**Background**

Molecular biology laboratories get DNA into cells by sending a short high-voltage pulse through a sample. We need the main unit of a modular electroporation system: a benchtop generator that charges capacitors and discharges them through a cuvette in a separate chamber. Two add-on boxes, one for capacitance and one for resistance, stack on it and plug into its back.

**Goals**

- Pulses of 200 to 3,000 V, decaying or square, from 10, 25 or 50 µF. Smallest load 20 ohm up to 2,500 V, 600 ohm above.
- Graphic display and keys on the front; no key over 5 N; spills on the keys stay out.
- 1,500 units a year. Build cost at most €900, with tooling spread over three years.

**Constraints**

- Width 310 mm within 3 mm, to match the boxes; at most 330 mm deep, 160 mm high and 6 kg.
- Boxes of 3.1 and 1.9 kg stand on top, on feet within 55 mm of their sides.
- Plugs have 4 mm pins, 19 mm long, in shrouds 8 mm outside and 6.4 mm inside that pass 20 mm over the socket. They reach sockets up to 25 mm deep. Chamber: two pins, 19.05 mm apart. Boxes: a pair 13 mm apart and a third pin 18.2 mm (capacitance) or 27.2 mm (resistance) beyond. Plug force up to 30 N.
- Mains 100 to 240 V by standard C13 cord, up to 50 N; at most 300 W. Both conductors switched and fused.
- No live contact within 15 mm of the outer face.
- Below 60 V within 5 s of switching off, also with the capacitance box (3,275 µF, 500 V).
- IEC 61010-1; indoors, 0 to 35 °C; wiped with 70% ethanol or dilute bleach; 10 g transport shocks.
- We assemble and test in house, with a small machine shop. Regular suppliers cover castings, sheet metal, extrusions, turned and milled parts, plastics and rubber, printing, finishing and electronics.

## Design

**1. What the pulse and the stack ask for**

- Stored energy: ½ × 50 µF × (3,000 V)² = 225 J, enough to kill. Insulation and discharge therefore lead the layout.
- Peak current: 2,500 V / 20 ohm = 125 A.
- Top load: 5 kg, so 50 N. With a 6 kg unit the feet carry 11 kg, or 108 N.
- Plugs push and pull with 30 N, the mains cord with 50 N.

**2. Three capacitors that add up**

Separate banks of 10, 25 and 50 µF would need 85 µF of film. Cans of 10, 15 and 25 µF, switched in one after another, give the same three values from 50 µF. They are bought cans rated 3,600 V, 20% above the highest setting. All are 60 mm across, so one strap and one pad fit all three.

**3. Cans lying under the pulse board**

- Upright, the 140 mm can with its 10 mm posts would end at 21.5 + 150 = 171.5 mm, above the 160 mm limit.
- Beside the board, the parts need 250 × 176 for the board, 212 × 150 for the cans and 128 × 62 for the supply: about 83,700 mm². Even in a case 330 mm deep, only about 304 × 256 = 77,800 mm² is left between the inlet and the control board.
- Lying down, the cans fit under the board. Nylon spacers 80 mm long leave 16 mm between the straps and the board's underside. The low-voltage supply fills the floor in front of the two shorter cans.

**4. Insulating case, earthed tray**

A folded steel case needs no mould, but each of the nine sockets would then need its own insulator. I choose PC-ABS V0, 3 mm thick, which forms the insulators in the same shot. The heavy parts sit on a 248 × 190 × 1.5 mm galvanised steel tray with two earth studs, one for the mains earth and one for the pulse return. It costs no tool beyond laser and press brake.

**5. A case that opens at mid-height**

- The shells meet 73 mm above the bench. The rear and front openings cross this seam, so panel and bezel drop in from above and the cover traps them.
- A tongue with 0.2 mm play lines up the shells; a 1.3 mm shadow gap hides small mismatches.
- Four M4 × 10 screws enter from below through 95 mm deep wells, leaving the top free of screw holes. Each cover post rests on its well. If one post took all 50 N, the stress round its insert would be 50 / (π/4 × (9² − 5²)) = 1.1 MPa.

**6. Live sockets out of a finger's reach**

- The socket mouths lie 21 mm deep behind and 18.5 mm deep in front. The wells are 11 and 10 mm wide at the mouth, too narrow for a 12 mm finger.
- The shroud must pass over the barrel, so the barrel stands free: 6 mm across, 20 mm long. One turned brass socket serves all nine places.
- The sleeves run on over the soldered leads. Between the soldered ends of a rear pair the path is 12 + 1.7 + 3 + 1.7 + 12 = 30.4 mm. On the plug side, the wall between their barrels leaves only about 10 mm through air, which the insulation test must prove.

**7. Plug forces go into the rims**

Two M4 screws 280 mm apart would leave the middle of the rear panel to bend. Four ribs on the panel therefore hook behind the upper and lower rims, two of them among the ports. Short ribs in both shells back the panel when a plug is pushed in.

**8. One foil over 24 switches**

Moulded key caps need an injection mould, where a foil needs only an embossing plate, and they leave a gap round every key. I use one embossed polyester foil, 0.26 mm thick, stuck over the bezel's field and the rims of both windows. Bought 15 mm tactile switches end 0.2 mm below the keys and travel 0.25 mm. The bezel's openings are wider than the keys, so the foil can flex.

**9. Mains along one side**

Inlet, fuses and switch sit towards the user's right and the output sockets on the left. The two-pole rocker lies in a bay 6 mm deep. Its raised end reaches 4.7 mm, so it stays about 1.3 mm below the case's face and is safe from knocks.

**10. Getting rid of the charge**

A relay that falls back without power connects a 390 ohm resistor. Both belong on the pulse board, whose components are not modelled.

- Own bank: 390 × 50 µF × ln(3,000/60) = 0.08 s.
- With the capacitance box, electrolytics at their usual limit of 20% over nominal and the resistor 5% over: 390 × 1.05 × 1.2 × 3,275 µF × ln(500/60) = 3.41 s, which leaves 1.59 s for the 12 V supply to run down and let go of the relay.
- Why not more ohms: 1.8 kohm would take 1,800 × 3,275 µF × ln(500/60) = 12.5 s with the box, 7.5 s too long. About 720 ohm would take the whole 5 s at nominal capacitance and leave no time for the relay.
- The price is current: the relay must be rated to close on 3,000 / 390 = 7.7 A at 3 kV, where 1.8 kohm would ask for 1.7 A, and may cost more.

**How each piece is made at 1,500 a year**

| Piece | Process | What it asks |
|---|---|---|
| Shells, rear panel, bezel | Injection moulding, PC-ABS V0 | Draft, cored bosses, ribs thinner than the 3 mm walls; slides only in the lower shell |
| Four feet | Injection moulding, TPE | Drafted sides, hollow underneath |
| Keypad | Hot embossing, then routing, PET | Low keys with sloped flanks |
| Tray, straps | Laser and press brake, galvanised steel | Holes clear of bends, press-in nuts |
| Sockets | Turning, C360 brass, nickel plated | Round steps, lead-ins |
| Label, windows, pads | Die cutting | One thickness, round corners |
| Two boards | Etched FR4; pulse board coated | A slot between the pulse switch's legs |

**Bought:** capacitors, 12 V 120 W supply, filtered C14 inlet, twin fuse holder, rocker switch, display, key switches, spacers, wire saddles, inserts and screws.

**Order of assembly**

1. Fit the rear screws' inserts, the feet and the rocker to the lower shell.
2. Press nuts and studs into the tray. Add supply, earth terminals, saddles, pads, cans, straps and spacers, then screw the tray to the floor.
3. Fit windows, sockets, keypad and control board to the bezel; lower it into its grooves.
4. Fit label, sockets, inlet and fuses to the rear panel; lower it in and screw it on.
5. Wire up, earth first. Screw on the pulse board and clamp its leads from above.
6. Set the cover's four inserts, close it, drive its four screws, and test insulation and discharge.

**Check against the brief**

| Target | Verdict |
|---|---|
| 310 mm wide; 330 deep, 160 high at most | Met: 310, about 299 and 139 mm |
| 6 kg | Estimate 4.4 kg; to be weighed with the pulse board's components, which aren't modelled |
| 10, 25, 50 µF | Met: 10, 10 + 15, 10 + 15 + 25 |
| 200 to 3,000 V, both pulse shapes, smallest loads | Not shown: the charger and pulse switch aren't in the model yet; they have to be chosen for 3,000 V and 125 A, then tested |
| 5 kg on top | Posts: 1.1 MPa from the boxes, where PC-ABS yields at about 50 MPa; the screws' preload comes on top and has to be worked out from their torque. Sag of the top to be tested |
| Plug patterns | Met: 19.05; 13 with 18.2 or 27.2 mm; mouths 18.5 and 21 mm deep, where plugs reach 25 mm |
| Plug and cord forces | To be tested on the finished panels |
| Live contacts 15 mm deep | Met at the sockets: 18.5 mm at the shallowest. The inlet's live pins start 8 mm deep, but carry mains only under the cord's connector. Contacts in the mains switch and fuse holder also come closer than 15 mm, but lie behind plastic. These three miss the limit as written: will the buyer accept that for contacts that can't be touched while live? |
| C13 cord, 100 to 240 V, both conductors switched and fused | Met: C14 inlet, supply for 100 to 240 V, a fuse and a switch pole in each conductor |
| 300 W | Met: rated 240 W; the supply at full load draws 120 W / 0.85 efficiency = 141 W |
| 60 V in 5 s | Own bank 0.08 s, with capacitance box at most 3.41 s by calculation, plus the time that the 12 V supply still holds the relay, which may be 1.59 s at most; to be timed from the mains switch before release, also with the box plugged in. If it holds longer, the loss of mains itself must cut the relay's coil |
| Keys up to 5 N | Estimate 4 N; to be tested |
| Spills on the keys | Foil is closed over every key; its bond to be tested |
| IEC 61010-1, 0 to 35 °C, wiping, 10 g | To be tested |
| €900 | Not costed: parts, labour and tooling over 4,500 units have to be priced before release; served by 50 µF of film instead of 85, one socket and one strap design, no key-cap mould and no press tools for tray or straps |

Trade-offs I accept:

- The case has no cooling vents, so repeated charging at 35 °C needs a heat test. Its losses have to be worked out first, and may call for vents or a slower pulse rate.
- It has no gasket: it may be wiped, not flooded.
- The fuses can be reached only with the cover off.
- The middle of the top has no ribs and relies on the boxes standing on their corner feet.

design.py (build123d, millimetres) builds the pieces and their assembly, and ends with product, the parts list, where each made piece names the folder of its shop programs. Its other words: bodies: what moves as one, the first standing still; joins: how the copies of a body hold; joints: a tree, each at 0 in the pose drawn; holds_by: the pair that keeps a setting, or hand, or load; flexible: thin and springy; stops: copies that meet at the end of a range; followers: pushed along until they touch; springs: their two ends; cables: drawn only; order: each copy with the way it comes from, and how far; show: about six seconds of the product at work; pushed: stays until it is moved on; carries: the load of its use; yearly: how many are made in a year; spec: the ratings, loads, sizes and flows of such a product. Part 1 of 2:

FILE: design.py
"""Modular electroporator, main unit. The rear panel faces -y, the keypad +y."""
from functools import cache
from math import asin, cos, degrees, radians, sqrt, tan

from build123d import *

# Case: two shells with bowed sides that flare again at the nose
wall, rib = 3, 1.8
bottom, seam, top, depth = 9, 73, 139, 282
belly, belly_y, bow_r = 155, 118, 1450
waist_y, nose = 260, 152
upper_lean, lower_lean, end_lean = 1.5, 3.5, 0.6
edge_r = 3.5
tongue_h, reveal, lip, seam_play = 3, 1.3, 1.4, 0.2
rim, rear_sill, rear_head = 3.5, 13, 134
front_half, front_sill, front_head = 146.3, 15.5, 124.5
ledge_xs, groove_xs, ledge_l, ledge_h = (-90, -15, 40, 90), (-100, -20, 60, 115), 8, 7  # ribs behind panel and bezel
guide_x, ramp = 139, 3  # the bezel's side grooves, and the lead-in of ribs and posts
case_screws = [(x, y) for x in (-135, 135) for y in (90, 200)]
well_top, well_d, post_d = 107, 9, 10
insert_d, insert_l = 5, 8  # M4 heat-set inserts
hook_xs, hook_l, hook_h, hook_play = (-67.5, -38.3, 20, 80), 6, 2, 0.3  # the panel's ribs hook behind both rims
lug_y, lug_x = 11, 134  # ribs that take the rear screws
rocker_y, rocker_z, rocker_cut = 60, 44, (19.4, 13.2)
bay_half, bay_top, bay_deep = 13, 10, 6  # the rocker lies sunk in a bay, safe from knocks
sound_at, sound_slot, sound_pitch, sound_slots = (62, 253), (20, 2.5), 6, 9  # under the alarm

# Feet
foot_in, foot_out, foot_h, foot_r = 102, 155, 20.5, 2.5
foot_in_lean, foot_out_lean, foot_end_lean = 4, 10, 5
rear_foot_y, front_foot_y = (-5, 42), (232, 291)
foot_rim, foot_plate = 5, 3  # hollow underneath
rear_foot_screw, front_foot_screw = (127, 24), (134, 250)

# Rear panel, in x and z
panel_gap = 0.7
screw_x, screw_z, pocket_x, pocket_h, pocket_floor = 140, 72.5, 133.3, 12, 2.5
inlet_at, inlet_window, inlet_bevel = (-106.5, 71.5), (32, 23, 6.5), 2.5
inlet_pitch, inlet_stand = 40, 7
fuse_at, fuse_pitch, fuse_z, fuse_base, fuse_screw_pitch = (-106, 108), 16, 9, 3, 10  # in reach once the cover is off
port_d, pair_x, pair_pitch, neck = 11, -38.3, 13, 7
mouth_l, mouth_step = 8, 0.3
ports = {117: -63, 32.5: -72}  # height and single socket of the extender's and the resistor box's port
port_spots = [(x, z) for z, single in ports.items() for x in (single, pair_x - pair_pitch / 2, pair_x + pair_pitch / 2)]
sign_x, sign_size, sign_h = -12.6, 12.5, 0.4
label_at, label_size, label_t = (86, 45.7), (81, 45.5, 3), 0.2

# 4 mm sockets, 19 deep: each barrel stands free in its well, so that a plug's shroud (8 outside, 6.4 inside) passes over all of it
socket_bore, socket_deep, barrel_d, barrel_l, collar_d, collar_h = 4, 19, 6, 20, 8, 1.5
seat_d, seat_l, seat_press, cup_d, cup_l = 6, 7, 0.1, 1.6, 5  # the seat is knurled; the lead is soldered into its end
port_l, output_l = [recess + barrel_l + collar_h for recess in (21, 18.5)]  # out of a finger's reach
sleeve_wall, port_hood, output_hood = 2, 12, 9  # the sleeves run on over the leads: 30 mm of creepage between a pair
neck_l = 18  # a wall stays between the 3 kV pair
terminal_t, terminal_l, lock_t = 0.8, 16, 0.5  # on the earth studs

# Front bezel, in its own plane as the user sees it, from the height of the display's middle
tilt, face_y, face_z = 5, 287.5, 91
bezel_half, bezel_top, bezel_foot, bezel_lean = 145.3, 33, -73, 2
field_size, field_y, field_deep = (266, 101), -20, 0.5
groove_y, tongue_half, tongue_top = 275.2, 128, 135.7
ear_half, ear_h, ear_t = 148, 13, 3.5  # in the side grooves, they keep the bezel upright with the cover off
display_x, aperture, window_size, window_t = -36, (128, 39), (132, 43, 1), 1.5
display_size, display_card, display_y, display_stand, display_header = (134, 46, 7), (148, 50, 1.6), 2, 3, 25
display_holes = [(x, display_y + y) for x in (-70.5, 70.5) for y in (-21.5, 21.5)]
display_screws = [(display_x + x, y) for x, y in display_holes]
infrared_at, infrared_size, infrared_aperture = (114, -62), (20, 9, 2), (14, 4)
output_x, output_y, output_pitch, output_d, output_h, output_w = -124, -61, 19.05, 10, 1, 18  # standard 4 mm pair
output_spots = [(output_x + x, output_y) for x in (0, output_pitch, 35)]
key_sizes = {"Menu key": (15, 12, 1), "Enter key": (15, 15, 1), "Digit key": (13, 13, 6.5), "Pulse key": (19, 19, 9.5)}
pip_d, pip_pitch, arrow_w, arrow_h, arrow_out, cursor, digit_pitch = 3, 5, 18, 10, 14.5, (7, -44), 20
key_places = {
    "Menu key": [Pos(-117, y) for y in (8, -9.5, -37)],
    "Soft key": [Pos(display_x - 26 * k, -43) for k in range(3)],
    "Arrow key": [Pos(*cursor) * Rot(Z=a) * Pos(0, arrow_out) for a in range(0, 360, 90)],
    "Enter key": [Pos(*cursor)],
    "Digit key": [Pos(48 + digit_pitch * i, 9 - digit_pitch * j) for j in range(4) for i in range(3)],
    "Pulse key": [Pos(113, 13)],
}
keys = [(f"{kind} {n}", kind, at) for kind, places in key_places.items() for n, at in enumerate(places, 1)]
foil_t, foil_gap, emboss_h, emboss_lean = 0.26, 0.3, 0.5, 35  # the keypad is one embossed polyester foil
key_holes = {"Menu key": (21, 15.5, 0), "Soft key": (24, 17, 1.5), "Arrow key": (19, 29, -8), "Enter key": (19, 19, 0), "Digit key": (18, 18, 0),
             "Pulse key": (21, 21, 0)}  # width, height and offset of the bezel's openings, in which the foil flexes; the cursor's join to a cross
key_hole_r = 5
stem_d, stem_top, switch_w, switch_h, switch_travel, key_play = 3.5, 15, 6, 3.5, 0.25, 0.2
control_gap, control_t = stem_top + key_play + field_deep - emboss_h - wall, 1.6
control_outline = [(-130, 28), (133, 28), (133, -67), (-76, -67), (-76, -50.5), (-130, -50.5)]
control_screws = [(-117, 22), (-117, -23.5), (-75, -30), (-22, -30), (-22, -61), (33, -61), (58, -1), (78, -41), (127, -3), (127, -47)]
control_ribbon = (110, -25)

# Inside
chassis_half, chassis_y, chassis_z, chassis_t, chassis_flange = 124, (46, 236), 20, 1.5, 8.5
deck = chassis_z + chassis_t
chassis_screws = [(-114, 54), (114, 54), (-114, 190), (114, 190), (-38, 158), (36, 200)]
supply_at, supply_size, supply_holes, supply_foot = (-42, 203), (104, 62, 40), (116, 40), (128, 1)
supply_screws = [(supply_at[0] + i * supply_holes[0] / 2, supply_at[1] + j * supply_holes[1] / 2) for i in (-1, 1) for j in (-1, 1)]
earth_spots = [(-84, 54), (100, 54)]  # one stud for the mains earth, one for the pulse return
saddles = [(-114, 128, 0), (-114, 166, 0), (0, 58, 90), (50, 58, 90), (114, 210, 0)]  # mains on the left, pulse leads behind and on the right
saddle_window, saddle_hole = 9, 4.8
can_d, can_rear, can_posts, can_post_l = 60, 80, 24, 10
cans = {10: (-76, 65, 100), 15: (0, 90, 130), 25: (76, 140, 160)}  # microfarads: place, length and the place of its strap
pad_size, pad_t, pad_squeeze = (30, 40, 3), 4, 1  # 40 Shore A, adhesive on both sides
can_z = pad_t - pad_squeeze + can_d / 2
strap_t, strap_w, strap_half, strap_hole = 1, 25, 44.5, 38.5
strap_spots = [(x, y) for x, _, y in cans.values()]
strap_screws = [(x + side * strap_hole, y) for x, y in strap_spots for side in (-1, 1)]
spacer_l, pulse_y, pulse_size, pulse_t = 80, 151, (250, 176), 2
pulse_screws = [(-114, -78), (30, -78), (114, -78), (-114, 78), (38, 78), (114, 78)]
spacer_spots = [(x, y + pulse_y) for x, y in pulse_screws]
pulse_z = deck + spacer_l
switch_slot_at, switch_slot = (28, -9.5), (34, 3)  # for creepage, between the pulse switch's legs
bank_x, bank_y, rail_y, lead_notch = -89, -31, -78, (4, 6)  # a notch in the rear edge keeps each can's lead in line
pads = {"10+": (bank_x, bank_y, 0), "15+": (-67, bank_y, 0), "extender+": (-45, bank_y, 0), "25+": (-23, bank_y, 0), "box+": (94, -38, 0),
        "extender-": (55, rail_y, 0), "bank-": (64, rail_y, 0), "box-": (82, rail_y, 0), "earth": (91, rail_y, 0),
        "out+": (89, -7, 90), "out-": (114, -18, 90), "spare-": (114, -27, 90), "box line": (-119.5, -62, 0), "extender line": (-110.5, -62, 0),
        "12 V+": (-76, 78, 180), "12 V-": (-67, 78, 180)}  # the pulse board's spring terminals, and the way each faces
pulse_ribbon = (10, 81)

UP, DOWN = (Align.CENTER, Align.CENTER, Align.MIN), (Align.CENTER, Align.CENTER, Align.MAX)
FLIP = Rot(X=180)


def slope(angle):
    return tan(radians(angle))


def half_width(y):
    return belly - bow_r + sqrt(bow_r**2 - (y - belly_y) ** 2)


def both(x, y):
    return [(-x, y), (x, y)]


foot_screws = both(*rear_foot_screw) + both(*front_foot_screw)
REAR = Location(Plane.XZ)
FRONT = Location(Plane((0, face_y, face_z), (-1, 0, 0), (0, cos(radians(tilt)), cos(radians(90 - tilt)))))
CONTROL = FRONT * Pos(Z=-wall - control_gap)
GROOVE = Plane(FRONT.inverse() * Location(Plane((0, groove_y, 0), (-1, 0, 0), (0, 1, 0))))  # the bezel's back rim
SIDE = (Pos(bow_r - belly, belly_y, seam) * Rot(Z=degrees(asin((belly_y - rocker_y) / bow_r))) * Pos(X=-bow_r)
        * Rot(Y=-90 - lower_lean) * Pos(X=rocker_z - seam) * Rot(Z=90))
ROCKER = SIDE * Pos(Z=-bay_deep)
KEYPAD = FRONT * Pos(Z=-field_deep)


def plan(inset, rear=0, front=depth):
    """The case's outline at the seam."""
    with BuildSketch() as outline:
        with BuildLine():
            side = ThreePointArc(*[(half_width(y) - inset, y) for y in (rear, belly_y, waist_y)])
            Polyline(side @ 1, (nose - inset, front), (0, front))
            Line((0, rear), side @ 0)
            mirror(about=Plane.YZ)
        make_face()
        fillet(outline.vertices().filter_by_position(Axis.Y, waist_y - 1, waist_y + 1), 30 + inset)
    return outline.sketch


@cache
def hull(way, inset=0, rear=0):
    """The solid of the upper (1) or lower (-1) shell; with an inset, the room in it."""
    start, end, lean = (seam + reveal, top, upper_lean) if way > 0 else (seam, bottom, lower_lean)
    neutral = Plane((0, 0, start), z_dir=(0, 0, way))
    with BuildPart() as body:
        with BuildSketch(Plane.XY.offset(start)):
            add(plan(inset, rear, depth - inset))
        extrude(amount=end - start - way * inset)
        draft([f for f in body.faces() if abs(f.normal_at().X) > 0.5], neutral, lean)
        draft([f for f in body.faces() if abs(f.normal_at().Y) > 0.9], neutral, end_lean)
        crown = lambda: body.faces().sort_by(Axis.Z)[-1 if way > 0 else 0].edges()
        if inset:
            fillet([e for e in crown() if abs(e.center().X) > foot_in], wall / 2)
        else:
            fillet([e for e in body.edges() if e.center().Y > depth - 1 and abs((e % 0.5).Z) > 0.9], edge_r + 1)
            fillet([e for e in crown() if way > 0 or e.center().Y > 1], edge_r)
    return body.part


def frame_outline(half, sill, head, radius):
    """An outline across both shells, widest at the seam."""
    side = [(half - (seam - sill) * slope(lower_lean), sill), (half, seam), (half - (head - seam) * slope(upper_lean), head)]
    with BuildSketch() as outline:
        Polygon(*side, *[(-x, z) for x, z in side[::-1]], align=None)
        fillet([v for v in outline.vertices() if abs(v.Y - seam) > 1], radius)
    return outline.sketch


def rear_outline(gap=0):
    return frame_outline(half_width(0) - rim - gap, rear_sill + gap, rear_head - gap, 1.5 + gap)


@cache
def room(way):
    """What the inside of a shell leaves free, out through both of its open ends."""
    rear = wall if way > 0 else lug_y
    with BuildPart() as body:
        with BuildSketch(Plane.XZ.offset(-rear - 1)):
            add(rear_outline())
        extrude(amount=60)
        with BuildSketch(Plane.XZ.offset(2 * wall - depth)):
            add(frame_outline(front_half, front_sill, front_head, 4))
        extrude(amount=-60)
        add(hull(way, wall, rear))
        with Locations([(x, wall + hook_l / 2, (rear_sill + rear_head) / 2) for x in hook_xs]):
            Box(rib + 4 * hook_play, hook_l + 2 * hook_play, rear_head - rear_sill + 2 * hook_h)
    return body.part


def ledges(z, way):
    """Ribs that back the rear panel and close the bezel's groove."""
    with BuildPart() as ribs:
        with BuildSketch(Plane.XY.offset(z)):
            with Locations([(x, wall + ledge_l / 2) for x in ledge_xs], [(x, groove_y - ledge_l / 2) for x in groove_xs]):
                Rectangle(rib, ledge_l)
        extrude(amount=way * ledge_h, taper=end_lean)
        tips = ribs.edges().filter_by(Axis.X).group_by(Axis.Z)[-1 if way > 0 else 0].group_by(Axis.Y)
        chamfer(tips[0] + tips[-1], ramp)
    return ribs.part


def guides():
    """A rib up each side wall makes a groove for the bezel's ear."""
    with BuildPart() as ribs:
        with BuildSketch(Plane.XY.offset(bottom + wall)), Locations(both(guide_x + 10, groove_y)):
            Rectangle(20, rib + 0.8, align=(Align.CENTER, Align.MAX))
        extrude(amount=seam - bottom - wall, taper=end_lean)
        add(hull(-1, wall / 2), mode=Mode.INTERSECT)
    return ribs.part


def boss(z, height, d, taper=1):
    """A drafted round boss, d across at its free end, at each current place."""
    with Locations(Pos(Z=z) * Rot(X=180 * (height < 0))):
        Cone(d / 2 + abs(height) * slope(taper), d / 2, abs(height), align=UP)


def bore(z, length, d):
    with Locations((0, 0, z + length / 2)):
        Cylinder(d / 2, abs(length), mode=Mode.SUBTRACT)


def cored(z, length, d):
    """A moulded hole, d across at half its depth, that narrows from its mouth at z."""
    rise = abs(length) / 2 * slope(end_lean)
    with Locations(Pos(Z=z) * Rot(X=180 * (length < 0))):
        Cone(d / 2 + rise, d / 2 - rise, abs(length), align=UP, mode=Mode.SUBTRACT)


@cache
def make_upper_shell():
    with BuildPart() as shell:
        add(hull(1))
        add(room(1), mode=Mode.SUBTRACT)
        with BuildSketch(Plane.XY.offset(seam)):
            add(plan(lip, -1, depth - lip))
        extrude(amount=tongue_h, mode=Mode.SUBTRACT)
        add(ledges(top - wall, -1))
        with Locations(case_screws):
            boss(top - wall, well_top + wall - top, post_d - 1, end_lean)
            bore(well_top, insert_l + 1, insert_d)
            cored(well_top, top - wall - well_top, insert_d - 0.5)
    return shell.part


@cache
def floor_holes():
    """The screw wells, the feet's pilot holes and the alarm's slots, which open downward."""
    with BuildPart() as holes:
        with Locations(case_screws):
            boss(bottom, well_top - wall - bottom, well_d)
        with Locations(foot_screws):
            boss(bottom, 11, 2.7, end_lean)
        with BuildSketch(Plane.XY.offset(bottom)), Locations(sound_at), GridLocations(sound_pitch, 0, sound_slots, 1):
            SlotOverall(*sound_slot, rotation=90)
        extrude(amount=wall, taper=3)
    return holes.part


@cache
def heel():
    """What the rear feet take out of the lower shell's corners."""
    with BuildPart() as notch:
        with BuildSketch(Plane.YZ.offset(foot_in + 0.5)):
            Polygon((-10, 0), (wall + 0.5, 0), (wall, foot_h), (-10, foot_h), align=None)
        extrude(amount=60)
        mirror(about=Plane.YZ)
    return notch.part


def rocker_bay(grow=0):
    """Open downward; grown by a wall, the bulge that it makes inside."""
    with BuildPart() as bay:
        with BuildSketch(Plane(ROCKER).offset(-grow)):
            half = bay_half + 0.8 * grow
            Polygon(*both(half, bay_half - bay_top - half), *both(half + 1, rocker_z)[::-1], align=None)
        extrude(amount=2 * bay_deep + grow, taper=-15)
    return bay.part


def rocker_opening():
    with BuildPart() as opening:
        with BuildSketch(Plane((ROCKER * Pos(Z=-wall / 2)).position, (0, 1, 0), (-1, 0, 0)).offset(-wall)):
            Rectangle(*rocker_cut)
        extrude(amount=60)
    return opening.part


@cache
def make_lower_shell():
    floor, lug_face = bottom + wall, wall + pocket_floor
    with BuildPart() as shell:
        add(hull(-1))
        with BuildSketch(Plane.XY.offset(seam)):
            add(plan(lip + seam_play, 0, depth - lip - seam_play))
            add(plan(wall, lug_y, depth - wall), mode=Mode.SUBTRACT)
        extrude(amount=tongue_h)
        add([room(-1) - rocker_bay(wall), rocker_bay(), heel()], mode=Mode.SUBTRACT)
        add([ledges(floor, 1), guides()])
        with BuildPart(mode=Mode.PRIVATE) as lug:
            with BuildSketch(Plane.XZ.offset(-lug_y)):
                root = half_width(lug_y) - wall / 2
                Polygon((lug_x - 1, floor), (root - (seam - floor) * slope(lower_lean), floor), (root, seam), (screw_x + 5, seam),
                        (screw_x + 4.9, screw_z + 6), (lug_x, screw_z + 6), align=None)
            extrude(amount=-wall - 0.2)
            split(bisect_by=Plane((0, lug_face + insert_l, screw_z), z_dir=(0, -1, -slope(end_lean))))
            with Locations(REAR * Pos(screw_x, screw_z)):
                boss(-lug_y, lug_y - lug_face, post_d - 1)
                bore(-lug_face, -insert_l - 1, insert_d)
            mirror(about=Plane.YZ)
        add(lug.part)
        with Locations(case_screws):
            boss(floor, well_top + ramp - floor, well_d + 4.4)
            with Locations((0, 0, well_top)):  # a cup takes the cover's post
                Cone(post_d / 2 - 0.3, post_d / 2 + 0.7, ramp, align=UP, mode=Mode.SUBTRACT)
            bore(well_top, -wall, 4.5)
        with Locations(chassis_screws):
            boss(floor, chassis_z - floor, 7)
            cored(chassis_z, -9, 2.8)
        with Locations(foot_screws):
            boss(floor, 10, 7)
        add(floor_holes(), mode=Mode.SUBTRACT)
        add(rocker_opening(), mode=Mode.SUBTRACT)
    return shell.part


@cache
def make_foot(front, side):
    """A rear foot wraps the corner; a front one has a low toe under the bezel."""
    (y0, y1), screw = (front_foot_y, front_foot_screw) if front else (rear_foot_y, rear_foot_screw)
    middle, size = ((foot_in + foot_out) / 2, (y0 + y1) / 2), (foot_out - foot_in, y1 - y0)
    with BuildPart() as foot:
        with Locations(middle):
            Box(*size, foot_h, align=UP)
        draft(foot.faces().filter_by(Axis.Y), Plane.XY, foot_end_lean)
        draft(foot.faces().sort_by(Axis.X)[0], Plane.XY, foot_in_lean)
        draft(foot.faces().sort_by(Axis.X)[-1], Plane.XY, foot_out_lean)
        fillet(foot.edges(), foot_r)
        if front:
            with BuildSketch(Plane.YZ):
                Polygon((waist_y - 12, foot_h + 1), (depth - 6, bottom), (y1, bottom), (y1, foot_h + 1), align=None)
            extrude(amount=foot_out, mode=Mode.SUBTRACT)
        add(hull(-1) - heel(), mode=Mode.SUBTRACT)
        with BuildSketch():
            with Locations(middle):
                RectangleRounded(size[0] - 2 * foot_rim, size[1] - 2 * foot_rim, foot_r)
        extrude(amount=bottom - foot_plate, taper=foot_end_lean, mode=Mode.SUBTRACT)
        with Locations(screw):
            bore(0, bottom, 3.8)
    return foot.part if side > 0 else foot.part.mirror(Plane.YZ)


def make_rear_left_foot():
    return make_foot(False, -1)


def make_rear_right_foot():
    return make_foot(False, 1)


def make_front_left_foot():
    return make_foot(True, -1)


def make_front_right_foot():
    return make_foot(True, 1)


def sleeves(spots, d, well_l, hood_l, grow=0, necks=()):
    """The wells that the sockets stand in; grown by a wall, the sleeves round them."""
    with BuildPart() as body:
        with Locations(spots):
            boss(0, -well_l - grow, d - 2 * mouth_step + 2 * grow - 2 * well_l * slope(end_lean), end_lean)
            if grow:
                boss(-well_l, -seat_l - hood_l, seat_d + 2 * grow, end_lean)
                cored(-well_l - seat_l - hood_l, hood_l, seat_d + 0.4)
            else:
                boss(0, -mouth_l, d - 2 * mouth_l * slope(end_lean), end_lean)
                Cylinder(seat_d / 2, well_l + seat_l, align=DOWN)
        for at in necks:
            with BuildSketch(), Locations(at):
                Rectangle(pair_pitch, neck + 2 * grow)
            extrude(amount=-well_l - grow if grow else -neck_l, taper=1)
    return body.part


def port_sleeves(grow=0):
    return sleeves(port_spots, port_d, port_l, port_hood, grow, [(pair_x, z) for z in ports])


def output_sleeves(grow=0):
    return sleeves(output_spots, output_d, output_l, output_hood, grow).moved(Pos(Z=output_h))


@cache
def make_rear_panel():
    notch_x = foot_in + foot_h * slope(foot_in_lean) - panel_gap
    with BuildPart() as panel:
        with BuildSketch() as face:
            add(rear_outline(panel_gap))
            with Locations(both(notch_x + 30, 0)):
                RectangleRounded(60, 2 * (foot_h + panel_gap), foot_r + panel_gap, mode=Mode.SUBTRACT)
            fillet([v for v in face.vertices() if v.Y < foot_h + 1 and (v.Y < rear_sill + 1 or abs(v.X) > lug_x)], 1.5)
        extrude(amount=-wall)
        with BuildSketch(Plane.XY.offset(-wall)):
            with Locations(both(pocket_x - pocket_floor + 10, screw_z)):
                Rectangle(20, pocket_h + 2 * pocket_floor)
            add(rear_outline(panel_gap), mode=Mode.INTERSECT)
        extrude(amount=-pocket_floor)
        with BuildSketch(), Locations(both(pocket_x + 10, screw_z)):
            Rectangle(20, pocket_h)
        extrude(amount=-wall, taper=3, mode=Mode.SUBTRACT)
        with Locations(both(screw_x, screw_z)):
            bore(0, -2 * wall, 4.5)
        with BuildSketch(), Locations(inlet_at):
            RectangleRounded(*inlet_window)
        extrude(amount=-wall, mode=Mode.SUBTRACT)
        chamfer([e for e in panel.edges().group_by(Axis.Z)[-1] if (e.center() - Vector(inlet_at)).length < inlet_pitch / 2], inlet_bevel)
        for at, pitch in (inlet_at, inlet_pitch), (fuse_at, fuse_screw_pitch):
            with Locations(at), GridLocations(pitch, 0, 2, 1):
                boss(-wall, -inlet_stand, 6)
                cored(-wall - inlet_stand, inlet_stand, 2.4)
        with BuildSketch(Plane.XY.offset(-wall)), Locations([(x, (rear_sill + rear_head) / 2) for x in hook_xs]):
            Rectangle(rib, rear_head - rear_sill + 2 * (hook_h - hook_play))
        extrude(amount=-hook_l, taper=1)
        add(port_sleeves(sleeve_wall))
        add(port_sleeves(), mode=Mode.SUBTRACT)
        with BuildSketch(), Locations(label_at):
            RectangleRounded(label_size[0] + 1.2, label_size[1] + 1.2, label_size[2] + 0.6)
        extrude(amount=-2 * label_t, mode=Mode.SUBTRACT)
        with BuildSketch(), Locations([(sign_x, z - sign_size / 2) for z in ports]):  # raised shock warnings
            Polygon((-sign_size / 2, 0), (sign_size / 2, 0), (0, sign_size), align=None)
            Polygon((1.6 - sign_size / 2, 1), (sign_size / 2 - 1.6, 1), (0, sign_size - 2.2), align=None, mode=Mode.SUBTRACT)
            Polygon((0, 1.8), (1.3, 6), (0, 5.4), (0.5, 8), (-0.2, 8), (-1.1, 4.2), (0.1, 4.7), (-0.7, 3.2), align=None)
        extrude(amount=sign_h)
    return panel.part


def plate(size, thickness):
    with BuildPart() as piece:
        with BuildSketch():
            RectangleRounded(*size)
        extrude(amount=thickness)
    return piece.part


def make_label():
    return plate(label_size, label_t)


def make_display_window():
    return plate(window_size, window_t)


def make_infrared_window():
    return plate(infrared_size, window_t)


def make_capacitor_pad():
    return plate(pad_size, pad_t)


@cache
def key_outline(kind):
    with BuildSketch() as outline:
        if kind == "Soft key":
            with GridLocations(pip_pitch, pip_pitch, 3, 3):
                Circle(pip_d / 2)
        elif kind == "Arrow key":
            Polygon((-arrow_w / 2, -0.4 * arrow_h), (arrow_w / 2, -0.4 * arrow_h), (0, 0.6 * arrow_h), align=None)
            fillet(outline.vertices(), 0.8)
        else:
            w, h, r = key_sizes[kind]
            Circle(r) if 2 * r == w else RectangleRounded(w, h, r)
    return outline.sketch


def embossing(z):
    """All the keys, solid, standing on z."""
    with BuildPart() as pillows:
        with BuildSketch(Plane.XY.offset(z)):
            add([at * key_outline(kind) for _, kind, at in keys])
        extrude(amount=emboss_h, taper=emboss_lean)
    return pillows.part


apertures = {(display_x, 0): aperture, infrared_at: infrared_aperture}


def foil_outline():
    """The keypad is cut away round the output and over both windows."""
    x, y0, y1 = field_size[0] / 2 - foil_gap, field_y - field_size[1] / 2 + foil_gap, field_y + field_size[1] / 2 - foil_gap
    r = output_w / 2 + foil_gap
    step_x, step_y = output_spots[2][0] + r, output_y + r
    with BuildSketch() as outline:
        with BuildLine():
            FilletPolyline((step_x, y0), (x, y0), (x, y1), (-x, y1), (-x, step_y), (step_x, step_y), radius=(2, 2, 2, 2, 2, r), close=True)
        make_face()
        for at, size in apertures.items():
            with Locations(at):
                RectangleRounded(*size, 1, mode=Mode.SUBTRACT)
    return outline.sketch


@cache
def make_keypad():
    """Stuck over the bezel's field and the rims of both windows, it closes the face against spills."""
    with BuildPart() as foil:
        extrude(foil_outline(), foil_t, dir=(0, 0, 1))
        add(embossing(foil_t))
        add(embossing(0), mode=Mode.SUBTRACT)
    return foil.part


def bezel_block(inset):
    """The bezel's solid; with an inset, the room behind it."""
    with BuildPart() as body:
        with BuildSketch(Plane.XY.offset(-30)), Locations((0, -face_z)):
            spread = 30 * slope(bezel_lean) - inset
            add(frame_outline(bezel_half + spread, face_z + bezel_foot - spread, face_z + bezel_top + spread, 5 + spread))
        extrude(amount=30 - inset, taper=bezel_lean)
        fillet(body.edges().group_by(Axis.Z)[-1], 1 if inset else 2)
    return body.part


@cache
def make_bezel():
    with BuildPart() as bezel:
        add(bezel_block(0))
        split(bisect_by=GROOVE)
        with BuildSketch(GROOVE), Locations((0, (tongue_top + bottom + wall) / 2)):
            Rectangle(2 * tongue_half, tongue_top - bottom - wall)
        extrude(amount=wall, dir=(0, 0, 1))
        chamfer(bezel.edges().filter_by(Axis.X).group_by(Axis.Y)[-1].sort_by(Axis.Z)[-1], wall / 2)
        with BuildSketch(GROOVE):
            Polygon(*both(ear_half - ear_h * slope(lower_lean), seam - ear_h), *both(ear_half, seam)[::-1], align=None)
        extrude(amount=ear_t, dir=(0, 0, 1))
        add(bezel_block(wall), mode=Mode.SUBTRACT)
        with BuildSketch(), Locations((0, field_y)):
            RectangleRounded(*field_size, 2)
        extrude(amount=-field_deep, mode=Mode.SUBTRACT)
        with BuildSketch(Plane.XY.offset(-field_deep)):
            SlotCenterPoint(((output_spots[0][0] + output_spots[2][0]) / 2, output_y), output_spots[2], output_w - 0.5)
        extrude(amount=field_deep + output_h)
        fillet(bezel.edges().group_by(Axis.Z)[-1], 1)
        add(output_sleeves(sleeve_wall))
        add(output_sleeves(), mode=Mode.SUBTRACT)
        for (at, opening), (w, h, r) in zip(apertures.items(), (window_size, infrared_size)):
            with BuildSketch(), Locations(at):
                RectangleRounded(w + 0.4, h + 0.4, r + 0.2)
            extrude(amount=-field_deep - window_t, mode=Mode.SUBTRACT)
            with Locations(at):
                Box(*opening, wall, align=DOWN, mode=Mode.SUBTRACT)
        with BuildSketch():
            for _, kind, at in keys:
                w, h, offset = key_holes[kind]
                with Locations(at * Pos(0, offset)):
                    RectangleRounded(w, h, key_hole_r)
        extrude(amount=-wall, mode=Mode.SUBTRACT)
        with Locations(control_screws):
            boss(-wall, -control_gap, 6)
            cored(-wall - control_gap, control_gap, 2.4)
    return bezel.part


def make_control_board():
    with BuildPart() as board:
        with BuildSketch() as outline:
            Polygon(*control_outline[::-1], align=None)
            fillet(outline.vertices(), 2)
            with Locations(control_screws + display_screws):
                Circle(1.6, mode=Mode.SUBTRACT)
        extrude(amount=control_t)
    return board.part


def make_pulse_board():
    with BuildPart() as board:
        with BuildSketch():
            RectangleRounded(*pulse_size, 2)
            with Locations(pulse_screws):
                Circle(2.15, mode=Mode.SUBTRACT)
            with Locations(switch_slot_at):
                SlotOverall(*switch_slot, mode=Mode.SUBTRACT)
            with Locations([(pads[f"{uf}+"][0], -pulse_size[1] / 2) for uf in cans]):
                SlotOverall(2 * lead_notch[1], lead_notch[0], rotation=90, mode=Mode.SUBTRACT)
        extrude(amount=pulse_t)
    return board.part


def make_socket():
    """The collar's underside is z = 0."""
    r, mouth = (seat_d + seat_press) / 2, collar_h + barrel_l
    floor, tip = mouth - socket_deep - 1, slope(31) / 2
    with BuildPart() as socket:
        with BuildSketch(Plane.XZ):
            Polygon((0, cup_l - seat_l + cup_d * tip), (cup_d / 2, cup_l - seat_l), (cup_d / 2, -seat_l), (r - 0.3, -seat_l), (r, 0.8 - seat_l), (r, 0),
                    (collar_d / 2, 0), (collar_d / 2, collar_h), (barrel_d / 2, collar_h), (barrel_d / 2, mouth - 0.3), (barrel_d / 2 - 0.3, mouth),
                    (socket_bore / 2 + 0.5, mouth), (socket_bore / 2, mouth - 0.5), (socket_bore / 2, floor), (0, floor - socket_bore * tip), align=None)
        revolve(axis=Axis.Z)
    return socket.part


press_nut_spots = strap_screws + spacer_spots + supply_screws
chassis_holes = {4: chassis_screws + earth_spots, 5.4: press_nut_spots, saddle_hole: [spot[:2] for spot in saddles]}


def make_chassis():
    """A plate with a flange turned down at each side; its underside is z = 0."""
    x, t = chassis_half, chassis_t
    with BuildPart() as tray:
        with BuildSketch(Plane.XZ.offset(-chassis_y[1])) as section:
            side = [(x - t, 0), (x - t, t - chassis_flange), (x, t - chassis_flange), (x, t)]
            Polygon(*side, *[(-u, v) for u, v in side[::-1]], align=None)
            fillet(section.vertices().group_by(Axis.Y)[-1], 2 * t)
            fillet([v for v in section.vertices() if abs(v.Y) < 0.01], t)
        extrude(amount=chassis_y[1] - chassis_y[0])
        for d, spots in chassis_holes.items():
            with Locations(spots):
                bore(0, t, d)
    return tray.part


def make_strap():
    r, t = can_d / 2, strap_t
    with BuildPart() as strap:
        with BuildSketch(Plane.XZ) as section:
            with BuildLine():
                Polyline((r, can_z), (r, 0), (strap_half, 0), (strap_half, t), (r + t, t), (r + t, can_z))
                for radius in r, r + t:
                    CenterArc((0, can_z), radius, 0, 90)
                mirror(about=Plane.YZ)
            make_face()
            fillet([v for v in section.vertices() if abs(abs(v.X) - r) + abs(v.Y) < 0.01], 2 * t)
            fillet([v for v in section.vertices() if abs(abs(v.X) - r - t) + abs(v.Y - t) < 0.01], t)
        extrude(amount=strap_w / 2, both=True)
        with Locations(both(strap_hole, 0)):
            bore(0, t, 4.5)
    return strap.part


# Bought parts
@cache
def make_screw(d, length, tapping=False):
    head_d, head_h = {2.9: (5.5, 2.4), 3: (5.6, 2.4), 3.5: (6.6, 2.9), 4: (8, 3.1)}[d]
    tip_r, tip_l = (0.1 * d, 0.8 * d) if tapping else (0.38 * d, 0.12 * d)
    with BuildPart() as screw:
        Cylinder(head_d / 2, head_h, align=UP)
        fillet(screw.edges().sort_by(Axis.Z)[-1], head_h * 0.55)
        with BuildSketch(Plane.XZ):
            Polygon((0, -length), (tip_r, -length), (d / 2, tip_l - length), (d / 2, 0), (0, 0), align=None)
        revolve(axis=Axis.Z)
        with Locations(Pos(Z=head_h), Pos(Z=head_h) * Rot(Z=90)):
            Box(d, d / 4, head_h / 2, align=DOWN, mode=Mode.SUBTRACT)
    return screw.part


def bush(d, *steps):
    """Round steps (outside diameter, from z, to z) about a bore."""
    with BuildPart() as piece:
        for outside, z0, z1 in steps:
            with Locations((0, 0, z0)):
                Cylinder(outside / 2, z1 - z0, align=UP)
        if d:
            Cylinder(d / 2, 100, mode=Mode.SUBTRACT)
    return piece.part


def make_nut():
    with BuildPart() as nut:
        with BuildSketch():
            RegularPolygon(3.5, 6, major_radius=False)
            Circle(2, mode=Mode.SUBTRACT)
        extrude(amount=3.2)
    return nut.part


def make_spacer():
    with BuildPart() as spacer:
        with BuildSketch():
            RegularPolygon(4, 6, major_radius=False)
        extrude(amount=spacer_l)
        Cylinder(2, 6, align=DOWN)
        bore(spacer_l, -10, 4)
    return spacer.part


def make_saddle():
    with BuildPart() as saddle:
        with BuildSketch(Plane.XZ), Locations((0, saddle_window / 2 + 1.5)):
            RectangleRounded(saddle_window + 3, saddle_window + 3, 2)
            RectangleRounded(saddle_window, saddle_window, 1, mode=Mode.SUBTRACT)
        extrude(amount=3, both=True)
        Cylinder(saddle_hole / 2 - 0.05, chassis_t, align=DOWN)
        with Locations((0, 0, -chassis_t)):
            Cone(1.5, saddle_hole / 2 + 0.4, 4, align=DOWN)
    return saddle.part


def make_ring_terminal():
    with BuildPart() as terminal:
        with BuildSketch():
            Circle(4)
            Rectangle(4, terminal_l, align=(Align.CENTER, Align.MIN))
            Circle(2.15, mode=Mode.SUBTRACT)
        extrude(amount=terminal_t)
        with Locations((0, terminal_l - 4, 2.4)):
            Cylinder(2.2, 8, rotation=(90, 0, 0))
    return terminal.part


inlet_l = 42  # with its filter
inlet_pins = [(-7, -2, 0), (7, -2, 0), (0, 2, 3)]  # IEC 60320 C14: live, neutral, and the leading earth


def make_inlet():
    with BuildPart() as inlet:
        Box(33, 25, inlet_stand, align=DOWN)
        Box(30, 23, inlet_l, align=DOWN)
        with BuildSketch(Plane.XY.offset(-inlet_stand)):
            SlotOverall(48, 25)
            with GridLocations(inlet_pitch, 0, 2, 1):
                Circle(1.6, mode=Mode.SUBTRACT)
        extrude(amount=-3)
        with BuildSketch() as mouth:
            Rectangle(24.5, 16.5)
            chamfer(mouth.vertices().group_by(Axis.Y)[-1], 4.5)
            fillet(mouth.vertices().group_by(Axis.Y)[0], 2)
        extrude(amount=-17, mode=Mode.SUBTRACT)
        with Locations([(x, y) for x, y, _ in inlet_pins]):
            Box(2, 4, inlet_l, align=DOWN, mode=Mode.SUBTRACT)
    return inlet.part


def make_inlet_pin():
    with BuildPart() as pin:
        with Locations((0, 0, -5)):
            Box(2, 4, inlet_l + 3, align=DOWN)
        chamfer(pin.edges().group_by(Axis.Z)[-1], 0.6)
    return pin.part


# Mains switch: in each pole a sprung plunger slides along a see-saw blade and tips it over as it passes the cradle's edge
rocker_swing, blade_tilt, rocker_torque = 24, 12, 37
poles, pole_room = (-3, 3), (16.6, 4.4, 11)
tab_x, tab_w, tab_t, tab_end = 5.5, 4.8, 0.8, -18  # standard 4.8 x 0.8 push-on tabs
blade_l, blade_w, blade_t, cradle_z, contact_x, contact_r = 15, 4, 0.5, -8, 7, 1
horn_x, horn_w, horn_h = 2.5, 1.6, 2.35  # the rocker's guide takes the blade along by these, should its contact stick
plunger_r, plunger_l, plunger_guide, spring_seat = 1.2, 4, (4.4, 3.8, 6.5), 1.5
spring_wire, spring_d, spring_free, spring_rate = 0.35, 2.3, 7, 2.9
plunger_reach = (-cradle_z * cos(radians(blade_tilt)) - blade_t - plunger_r) / cos(radians(rocker_swing / 2 + blade_tilt))
plunger_top = plunger_l - plunger_r - plunger_reach
rocker_tabs = [(x, y, tab_end) for y in poles for x in (-tab_x, tab_x)]
ROCKER_OFF = Rot(Y=-rocker_swing / 2)
BLADE_OFF = Pos(Z=cradle_z) * Rot(Y=blade_tilt)
pole_places = [ROCKER * Pos(Y=y) for y in poles]


def make_mains_switch():
    w, h = rocker_cut[0] - 0.3, rocker_cut[1] - 0.3
    with BuildPart() as body:
        Box(21, 15, 1.5, align=UP)
        Box(w, h, 12, align=DOWN)
        with BuildSketch(Plane.XZ):  # snap wings
            Polygon(*both(w / 2 + 0.7, -wall - 0.1)[::-1], *both(w / 2, -9), align=None)
        extrude(amount=3, both=True)
        with Locations(rocker_tabs):
            Box(tab_w, tab_t, -tab_end, align=UP, mode=Mode.SUBTRACT)
        with Locations([(0, y) for y in poles]):
            Box(*pole_room, align=DOWN, mode=Mode.SUBTRACT)
        Box(w, 1.2, -tab_end, align=DOWN)  # a wall between the poles
        with Locations((0, 0, 1.5)):
            Box(16.6, 10.4, 1.5 + 2 * cos(radians(rocker_swing / 2)) + 7.5 * cos(radians(90 - rocker_swing / 2)), align=DOWN, mode=Mode.SUBTRACT)
        Cylinder(1, h - 1, rotation=(90, 0, 0), mode=Mode.SUBTRACT)
    return body.part


def make_rocker():
    with BuildPart() as rocker:
        with BuildSketch(Plane.XZ):
            Polygon((-7.5, -2), (7.5, -2), (7.5, 3.2), (0, 2.4), (-7.5, 3.2), align=None)
        extrude(amount=5, both=True)
        Cylinder(0.95, 11.4, rotation=(90, 0, 0))
        with Locations([(0, y) for y in poles]):
            Box(*plunger_guide, align=DOWN)
            bore(spring_seat, -spring_seat - plunger_guide[2], 2 * plunger_r + 0.1)
    return rocker.part


def make_rocker_plunger():
    """The middle of its round nose is z = 0."""
    with BuildPart() as plunger:
        Cylinder(plunger_r, plunger_l - plunger_r, align=UP)
        Sphere(plunger_r)
    return plunger.part


def make_contact_blade():
    """Its underside is z = 0; a notch in each side takes an ear of the cradle, and two horns are lanced up."""
    with BuildPart() as blade:
        with BuildSketch():
            Rectangle(blade_l, blade_w)
            with GridLocations(0, blade_w, 1, 2):
                Rectangle(tab_t + 0.4, 1.2, mode=Mode.SUBTRACT)
            with Locations(both(horn_x + (blade_t + horn_h) / 2, 0)):
                Rectangle(horn_h - blade_t, horn_w, mode=Mode.SUBTRACT)
        extrude(amount=blade_t)
        with Locations(both(horn_x + blade_t / 2, 0)):
            Box(blade_t, horn_w, horn_h, align=UP)
    return blade.part


def make_fixed_contact():
    """A tab, its foot on the switch's floor, and the domed rivet on which the blade lands."""
    with BuildPart() as contact:
        with Locations((BLADE_OFF * Pos(contact_x, 0, -contact_r)).position):
            Sphere(contact_r)
        split(bisect_by=Plane.XY.offset(-pole_room[2]))
        with Locations((tab_x, 0, -pole_room[2])):
            Box(tab_w, blade_w, tab_t, align=UP)
            Box(tab_w, tab_t, -tab_end - pole_room[2], align=DOWN)
    return contact.part


def make_blade_cradle():
    """The other tab runs on to the edge on which the blade rocks; its rivet is the open blade's rest."""
    floor = -pole_room[2]
    with BuildPart() as cradle:
        add(make_fixed_contact())
        with BuildSketch(Plane.XZ):
            Polygon((-tab_t / 2, floor), (tab_x, floor), (tab_x, floor + tab_t), (tab_t / 2, floor + tab_t),
                    (tab_t / 2, cradle_z - tab_t / 2), (0, cradle_z), (-tab_t / 2, cradle_z - tab_t / 2), align=None)
        extrude(amount=blade_w / 2, both=True)
        with Locations((0, 0, cradle_z)), GridLocations(0, blade_w - 0.5, 1, 2):
            Box(tab_t, 0.5, 3 * blade_t)
    return cradle.part


def make_key_switch():
    with BuildPart() as body:
        Box(switch_w, switch_w, switch_h, align=UP)
        bore(switch_h - 1, -1 - switch_travel, stem_d + 1.2)
        bore(switch_h, -1, stem_d + 0.1)
    return body.part


def make_key_plunger():
    """Its round tip stands in the hollow of an embossed key."""
    with BuildPart() as plunger:
        add(bush(0, (stem_d + 1, switch_h - 2, switch_h - 1), (stem_d, switch_h - 1, stem_top)))
        fillet(plunger.edges().sort_by(Axis.Z)[-1], 1.2)
    return plunger.part


def make_display():
    """The glass on its own card, which stands on four tapped posts and a pin header."""
    with BuildPart() as display:
        with Locations(display_holes):
            Cylinder(2.5, display_stand, align=UP)
        with Locations((0, display_header)):
            Box(22.9, 2.5, display_stand, align=UP)
        with Locations((0, display_y, display_stand)):
            Box(*display_card, align=UP)
        with Locations((0, 0, display_stand + display_card[2])):
            Box(*display_size, align=UP)
        with Locations(display_holes):
            bore(0, display_stand + display_card[2], 3)
    return display.part


supply_ends = {name: (side * (supply_size[0] / 2 - 6), y, supply_size[2] / 2 + 8) for name, side, y in
               [("L", -1, -8), ("N", -1, 0), ("+", 1, -8), ("-", 1, 0)]}


def make_supply():
    with BuildPart() as supply:
        Box(*supply_size, align=UP)
        with Locations((0, 0, supply_size[2] / 2)), GridLocations(supply_size[0], 0, 2, 1):
            Box(24, *supply_size[1:], align=UP, mode=Mode.SUBTRACT)
        with Locations(list(supply_ends.values())):
            Box(8, 7, 8, align=DOWN)
        Box(supply_foot[0], supply_size[1], supply_foot[1], align=UP)
        with GridLocations(*supply_holes, 2, 2):
            bore(0, supply_foot[1], 4.5)
    return supply.part


def make_fuse_block():
    with BuildPart() as block:
        Box(26, 34, fuse_base, align=UP)
        with GridLocations(0, fuse_screw_pitch, 1, 2):
            bore(0, fuse_base, 3.2)
        with GridLocations(fuse_pitch, 15, 2, 2):
            Box(6.4, 4, fuse_z + 1.5, align=UP)
        with GridLocations(fuse_pitch, 28, 2, 2):
            Box(4.8, 0.8, fuse_z + 1.5, align=UP)
        with Locations((0, 0, fuse_z)), GridLocations(fuse_pitch, 0, 2, 1):
            Cylinder(2.5, 21, rotation=(90, 0, 0), mode=Mode.SUBTRACT)
    return block.part


def make_capacitor(microfarads):
    with BuildPart() as can:
        Cylinder(can_d / 2, cans[microfarads][1], align=DOWN)
        fillet(can.edges().filter_by(GeomType.CIRCLE), 2)
        with Locations(both(can_posts / 2, 0)):
            Cylinder(3, can_post_l, align=UP)
    return can.part

socket_places = [REAR * Pos(x, z, -port_l) for x, z in port_spots] + [FRONT * Pos(x, y, output_h - output_l) for x, y in output_spots]
terminal_places = [Pos(x, y, deck) * Rot(Z=90) for x, y in earth_spots]
can_spots = {uf: Pos(x, can_rear, deck + can_z) * Rot(X=90) for uf, (x, _, _) in cans.items()}
INLET = REAR * Pos(*inlet_at, -wall)
FUSES = REAR * Pos(*fuse_at, -wall - inlet_stand) * FLIP * Rot(Z=90)

if __name__ == "__main__":
    m4x8, m4x10, m3x6, tap29 = make_screw(4, 8), make_screw(4, 10), make_screw(3, 6), make_screw(2.9, 9.5, True)
    insert, socket, terminal, nut = bush(4, (insert_d, -insert_l, 0)), make_socket(), make_ring_terminal(), make_nut()
    clinch, strap, pad, spacer = bush(4, (5.4, -0.9, 0), (7.9, 0, 2)), make_strap(), make_capacitor_pad(), make_spacer()
    switch, plunger, pin, fuse = make_key_switch(), make_key_plunger(), make_inlet_pin(), bush(0, (5, -10, 10))
    washer, lock = bush(4.3, (9, 0, 0.8)), bush(4.3, (9, 0, lock_t))
    assembly = Compound(children=[
        Pos() * make_lower_shell(),  # Lower shell-1
        Pos() * make_upper_shell(),  # Upper shell-1
        REAR * make_rear_panel(),  # Rear panel-1
        FRONT * make_bezel(),  # Bezel-1
        Pos() * make_rear_left_foot(),  # Rear left foot-1
        Pos() * make_rear_right_foot(),  # Rear right foot-1
        Pos() * make_front_left_foot(),  # Front left foot-1
        Pos() * make_front_right_foot(),  # Front right foot-1
        *[Pos(x, y, bottom - foot_plate) * FLIP * washer for x, y in foot_screws],  # Foot washer
        *[Pos(x, y, bottom - foot_plate - 0.8) * FLIP * make_screw(3.5, 13, True) for x, y in foot_screws],  # Foot screw
        *[Pos(x, y, well_top) * FLIP * insert for x, y in case_screws],  # Insert
        *[REAR * Pos(x, z, -wall - pocket_floor) * insert for x, z in both(screw_x, screw_z)],  # Insert
        *[Pos(x, y, well_top - wall) * FLIP * m4x10 for x, y in case_screws],  # Case screw
        *[REAR * Pos(x, z, -wall) * m4x10 for x, z in both(screw_x, screw_z)],  # Panel screw
        REAR * Pos(*label_at, -2 * label_t) * make_label(),  # Label-1
        INLET * make_inlet(),  # Mains inlet-1
        *[INLET * Pos(at) * pin for at in inlet_pins],  # Inlet pin
        *[INLET * Pos(x, 0, -inlet_stand - 3) * FLIP * tap29 for x, _ in both(inlet_pitch / 2, 0)],  # Inlet screw
        *[at * socket for at in socket_places],  # Socket
        *[at * terminal for at in terminal_places],  # Ring terminal
        *[at * Pos(Z=terminal_t) * lock for at in terminal_places],  # Lock washer
        *[at * Pos(Z=terminal_t + lock_t) * nut for at in terminal_places],  # Terminal nut
        ROCKER * make_mains_switch(),  # Mains switch-1
        ROCKER * ROCKER_OFF * make_rocker(),  # Rocker-1
        *[at * ROCKER_OFF * bush(spring_d - 2 * spring_wire, (spring_d, plunger_top, spring_seat)) for at in pole_places],  # Rocker spring
        *[at * ROCKER_OFF * Pos(Z=-plunger_reach) * make_rocker_plunger() for at in pole_places],  # Rocker plunger
        *[at * BLADE_OFF * make_contact_blade() for at in pole_places],  # Contact blade
        *[at * make_blade_cradle() for at in pole_places],  # Blade cradle
        *[at * Rot(Z=180) * make_fixed_contact() for at in pole_places],  # Fixed contact
        FRONT * Pos(display_x, 0, -field_deep - window_t) * make_display_window(),  # Display window-1
        FRONT * Pos(*infrared_at, -field_deep - window_t) * make_infrared_window(),  # Infrared window-1
        CONTROL * Pos(Z=-control_t) * make_control_board(),  # Control board-1
        CONTROL * Pos(X=display_x) * make_display(),  # Display-1
        *[CONTROL * Pos(x, y, -control_t) * FLIP * m3x6 for x, y in display_screws],  # Display screw
        *[CONTROL * Pos(at.position) * switch for _, _, at in keys],  # Key switch
        *[CONTROL * Pos(at.position) * plunger for _, _, at in keys],  # Key plunger
        KEYPAD * make_keypad(),  # Keypad-1
        *[CONTROL * Pos(x, y, -control_t) * FLIP * tap29 for x, y in control_screws],  # Control screw
        Pos(Z=chassis_z) * make_chassis(),  # Chassis-1
        *[Pos(x, y, chassis_z) * FLIP * clinch for x, y in press_nut_spots],  # Press nut
        *[Pos(x, y, chassis_z) * bush(0, (4, 0, 10)) for x, y in earth_spots],  # Earth stud
        *[Pos(x, y, deck) * make_screw(3.5, 9.5, True) for x, y in chassis_screws],  # Chassis screw
        Pos(*supply_at, deck) * make_supply(),  # Power supply-1
        *[Pos(x, y, deck + supply_foot[1]) * m4x8 for x, y in supply_screws],  # Supply screw
        *[Pos(x, y, deck) * Rot(Z=turn) * make_saddle() for x, y, turn in saddles],  # Wire saddle
        FUSES * make_fuse_block(),  # Fuse block-1
        *[FUSES * Pos(0, side * fuse_screw_pitch / 2, fuse_base) * tap29 for side in (-1, 1)],  # Fuse block screw
        *[FUSES * Pos(side * fuse_pitch / 2, 0, fuse_z) * Rot(X=90) * fuse for side in (-1, 1)],  # Fuse
        *[Pos(x, y, deck) * pad for x, y in strap_spots],  # Capacitor pad
        can_spots[10] * make_capacitor(10),  # Small capacitor-1
        can_spots[15] * make_capacitor(15),  # Middle capacitor-1
        can_spots[25] * make_capacitor(25),  # Large capacitor-1
        *[Pos(x, y, deck) * strap for x, y in strap_spots],  # Strap
        *[Pos(x, y, deck + strap_t) * m4x8 for x, y in strap_screws],  # Strap screw
        *[Pos(x, y, deck) * spacer for x, y in spacer_spots],  # Spacer
        Pos(0, pulse_y, pulse_z) * make_pulse_board(),  # Pulse board-1
        *[Pos(x, y, pulse_z + pulse_t) * m4x10 for x, y in spacer_spots],  # Board screw
    ])


# Harness: double-insulated mains wire, and 10 kV silicone wire to all sockets and cans; it is clamped to the pulse board last, from above
def point(place, *at):
    return tuple((place * Pos(*at)).position)


def wire(finish, d, start, via, end):
    points = [Vector(p) for p in (*start, *via, *end[::-1])]
    ways = [sum(((b - a).normalized() for a, b in zip(points[max(k - 1, 0):], points[max(k, 1):k + 2])), Vector()) for k in range(len(points))]
    return {"d": d, "finish": finish + " rubber", "through": [["case", tuple(p), tuple(w.normalized())] for p, w in zip(points, ways)]}


def lead(place, at, way):
    """A wire's end at a terminal, and a point a little way out from it."""
    return [point(place, *at), point(place, *(Vector(at) + Vector(way)))]


def on_pad(name):
    x, y, turn = pads[name]
    return lead(Pos(x, pulse_y + y, pulse_z + pulse_t) * Rot(Z=turn), (0, -5, 4), (0, -10, 10))


def on_socket(n):
    return lead(socket_places[n - 1], (0, 0, -seat_l), (0, 0, -(port_hood if n <= len(port_spots) else output_hood) - 2))


def in_saddle(n, across, up):
    """Two points on a wire's way through a saddle."""
    x, y, turn = saddles[n - 1]
    return [point(Pos(x, y, deck + saddle_window / 2 + 1.5) * Rot(Z=-turn), across, along, up) for along in (-5, 5)]


def in_notch(microfarads):
    return [(pads[f"{microfarads}+"][0], pulse_y - pulse_size[1] / 2 + 3.5 + dy, pulse_z + dz) for dy, dz in ((0, -4), (0, 5), (12, 14))]


def on_ring(n):
    return lead(terminal_places[n - 1], (0, terminal_l, 2.4), (0, 7, 0))


def on_fuse(side, end):
    return lead(FUSES, (side * fuse_pitch / 2, end * 14, fuse_z + 1.5), (0, 0, 10))


def on_inlet(n):
    return lead(INLET * Pos(inlet_pins[n]), (0, 0, -inlet_l - 8), (0, 0, -5))


def on_switch(n):
    return lead(ROCKER, rocker_tabs[n], (0, 0, -6))


def on_supply(name):
    return lead(Pos(*supply_at, deck), supply_ends[name], (0, 0, 7))


def on_can(microfarads, pole):
    return lead(can_spots[microfarads], (-pole * can_posts / 2, 0, can_post_l), (0, 0, 5))


cables = [
    wire("brown", 2.4, on_inlet(0), [(-112, 58, 80), (-98, 44, 96)], on_fuse(1, -1)),
    wire("blue", 2.4, on_inlet(1), [(-94, 58, 79), (-87, 46, 104)], on_fuse(-1, -1)),
    wire("#8fb818", 2.6, on_inlet(2), [(-106, 63, 66), (-107, 58, 44), (-111, 55, 32)], on_ring(1)),
    wire("brown", 2.4, on_fuse(1, 1), [(-126, 38, 90), (-125, 46, 60)], on_switch(0)),
    wire("blue", 2.4, on_fuse(-1, 1), [(-130, 36, 106), (-130, 36, 56), (-122, 46, 44)], on_switch(2)),
    wire("brown", 2.4, on_switch(1), [(-121, 78, 49), (-121, 108, 38), *in_saddle(1, -2, 0), *in_saddle(2, -2, 0), (-108, 186, 50)], on_supply("L")),
    wire("blue", 2.4, on_switch(3), [(-121, 78, 42), (-116, 108, 33), *in_saddle(1, 2, 0), *in_saddle(2, 2, 0), (-104, 196, 50)], on_supply("N")),
    wire("red", 2.8, on_supply("+"), [(-6, 215, 72), (-62, 245, 88), (-76, 250, 106)], on_pad("12 V+")),
    wire("black", 2.8, on_supply("-"), [(-2, 222, 72), (-54, 245, 88), (-67, 250, 106)], on_pad("12 V-")),
    wire("black", 3.2, on_pad("earth"), [(91, 52, 106), (74, 48, 50), (72, 52, 30)], on_ring(2)),
    wire("grey", 6, lead(Pos(0, pulse_y, pulse_z + pulse_t), (*pulse_ribbon, 9), (0, 0, 8)), [(0, 252, 116), (-40, 256, 70), (-88, 250, 64)],
         lead(CONTROL, (*control_ribbon, -control_t), (0, 0, -18))),
    wire("red", 3.2, on_can(10, 1), [(-89, 63, 70), *in_notch(10)], on_pad("10+")),
    wire("red", 3.2, on_can(15, 1), [(-24, 63, 70), (-60, 65, 84), *in_notch(15)], on_pad("15+")),
    wire("red", 3.2, on_can(25, 1), [(52, 61, 66), (-14, 63, 84), *in_notch(25)], on_pad("25+")),
    wire("black", 3.2, on_can(10, -1), [(-50, 58, 50), (0, 58, 46)], on_can(15, -1)),
    wire("black", 3.2, on_can(15, -1), [(26, 58, 50), (76, 58, 46)], on_can(25, -1)),
    wire("black", 3.2, on_can(25, -1), [(78, 58, 70), (64, 54, 104)], on_pad("bank-")),
    wire("white", 3.2, on_socket(1), [(-72, 71, 124), (-102, 70, 123)], on_pad("extender line")),
    wire("red", 3.2, on_socket(2), [], on_pad("extender+")),
    wire("black", 3.2, on_socket(3), [(-22, 70, 124), (0, 58, 118), (44, 52, 116)], on_pad("extender-")),
    wire("white", 3.2, on_socket(4), [(-76, 72, 42), (-77, 70, 76), (-80, 56, 98), (-106, 58, 114)], on_pad("box line")),
    wire("red", 3.2, on_socket(5), [(-36, 74, 30), *in_saddle(3, -2, 0), *in_saddle(4, -2, 0), (92, 62, 36), (100, 55, 70), (100, 56, 112), (96, 78, 122)], on_pad("box+")),
    wire("black", 3.2, on_socket(6), [(-25, 67, 31), *in_saddle(3, 2, 0), *in_saddle(4, 2, 0), (68, 54, 44), (82, 52, 104)], on_pad("box-")),
    wire("red", 3.2, on_socket(7), [*in_saddle(5, 2, -2)[::-1], (122, 180, 44), (134, 150, 104), (124, 144, 119)], on_pad("out+")),
    wire("black", 3.2, on_socket(8), [*in_saddle(5, -2, -2)[::-1], (118, 180, 44), (136, 136, 104)], on_pad("out-")),
    wire("black", 3.2, on_socket(9), [(98, 229, 32), *in_saddle(5, -2, 2)[::-1], (114, 180, 48), (136, 126, 104)], on_pad("spare-")),
]

CASE, GREEN = "#d3d0c8 plastic", "#0b7a4b plastic"
INLET_UNIT = "IEC C14 inlet with mains filter 250 V 3 A"
ROCKER_UNIT = (f"rocker switch 2-pole 250 V 6 A, {rocker_torque} N mm, each pole with a "
               f"compression spring {spring_wire} x {spring_d} x {spring_free}, {spring_rate} N/mm, free length {spring_free}")
KEY_UNIT = "tactile switch 6 x 6 x 15, 0.25 mm travel, 1.6 N"


def made(name, material, finish):
    return {name: {"folder": name.lower().replace(" ", "_"), "material": material, "finish": finish}}


def copies(name, first, last=None):
    """Copies 1 to first, or first to last."""
    return [f"{name}-{n}" for n in (range(first, last + 1) if last else range(1, first + 1))]


def thread(male, d, start, end):
    return {"male": male, "d": d, "pitch": {3: 0.5, 4: 0.7}[d], "from": start, "to": end}


def put(names, way, travel):
    return {"put": [names] if isinstance(names, str) else names, "from": way, "travel": travel}


def plug_in(act, mate, copy, place, travel, newtons):
    return {"act": act, "mate": mate, "from": 0, "to": travel, "at": point(place, 0, 0, 0), "hold": copy, "by": ["spring contacts of the plug"],
            "curve": [[0, 0], [3, newtons], [6, 0.7 * newtons], [travel - 1, 0.7 * newtons], [travel, 1.5 * newtons]], "source": "worked"}
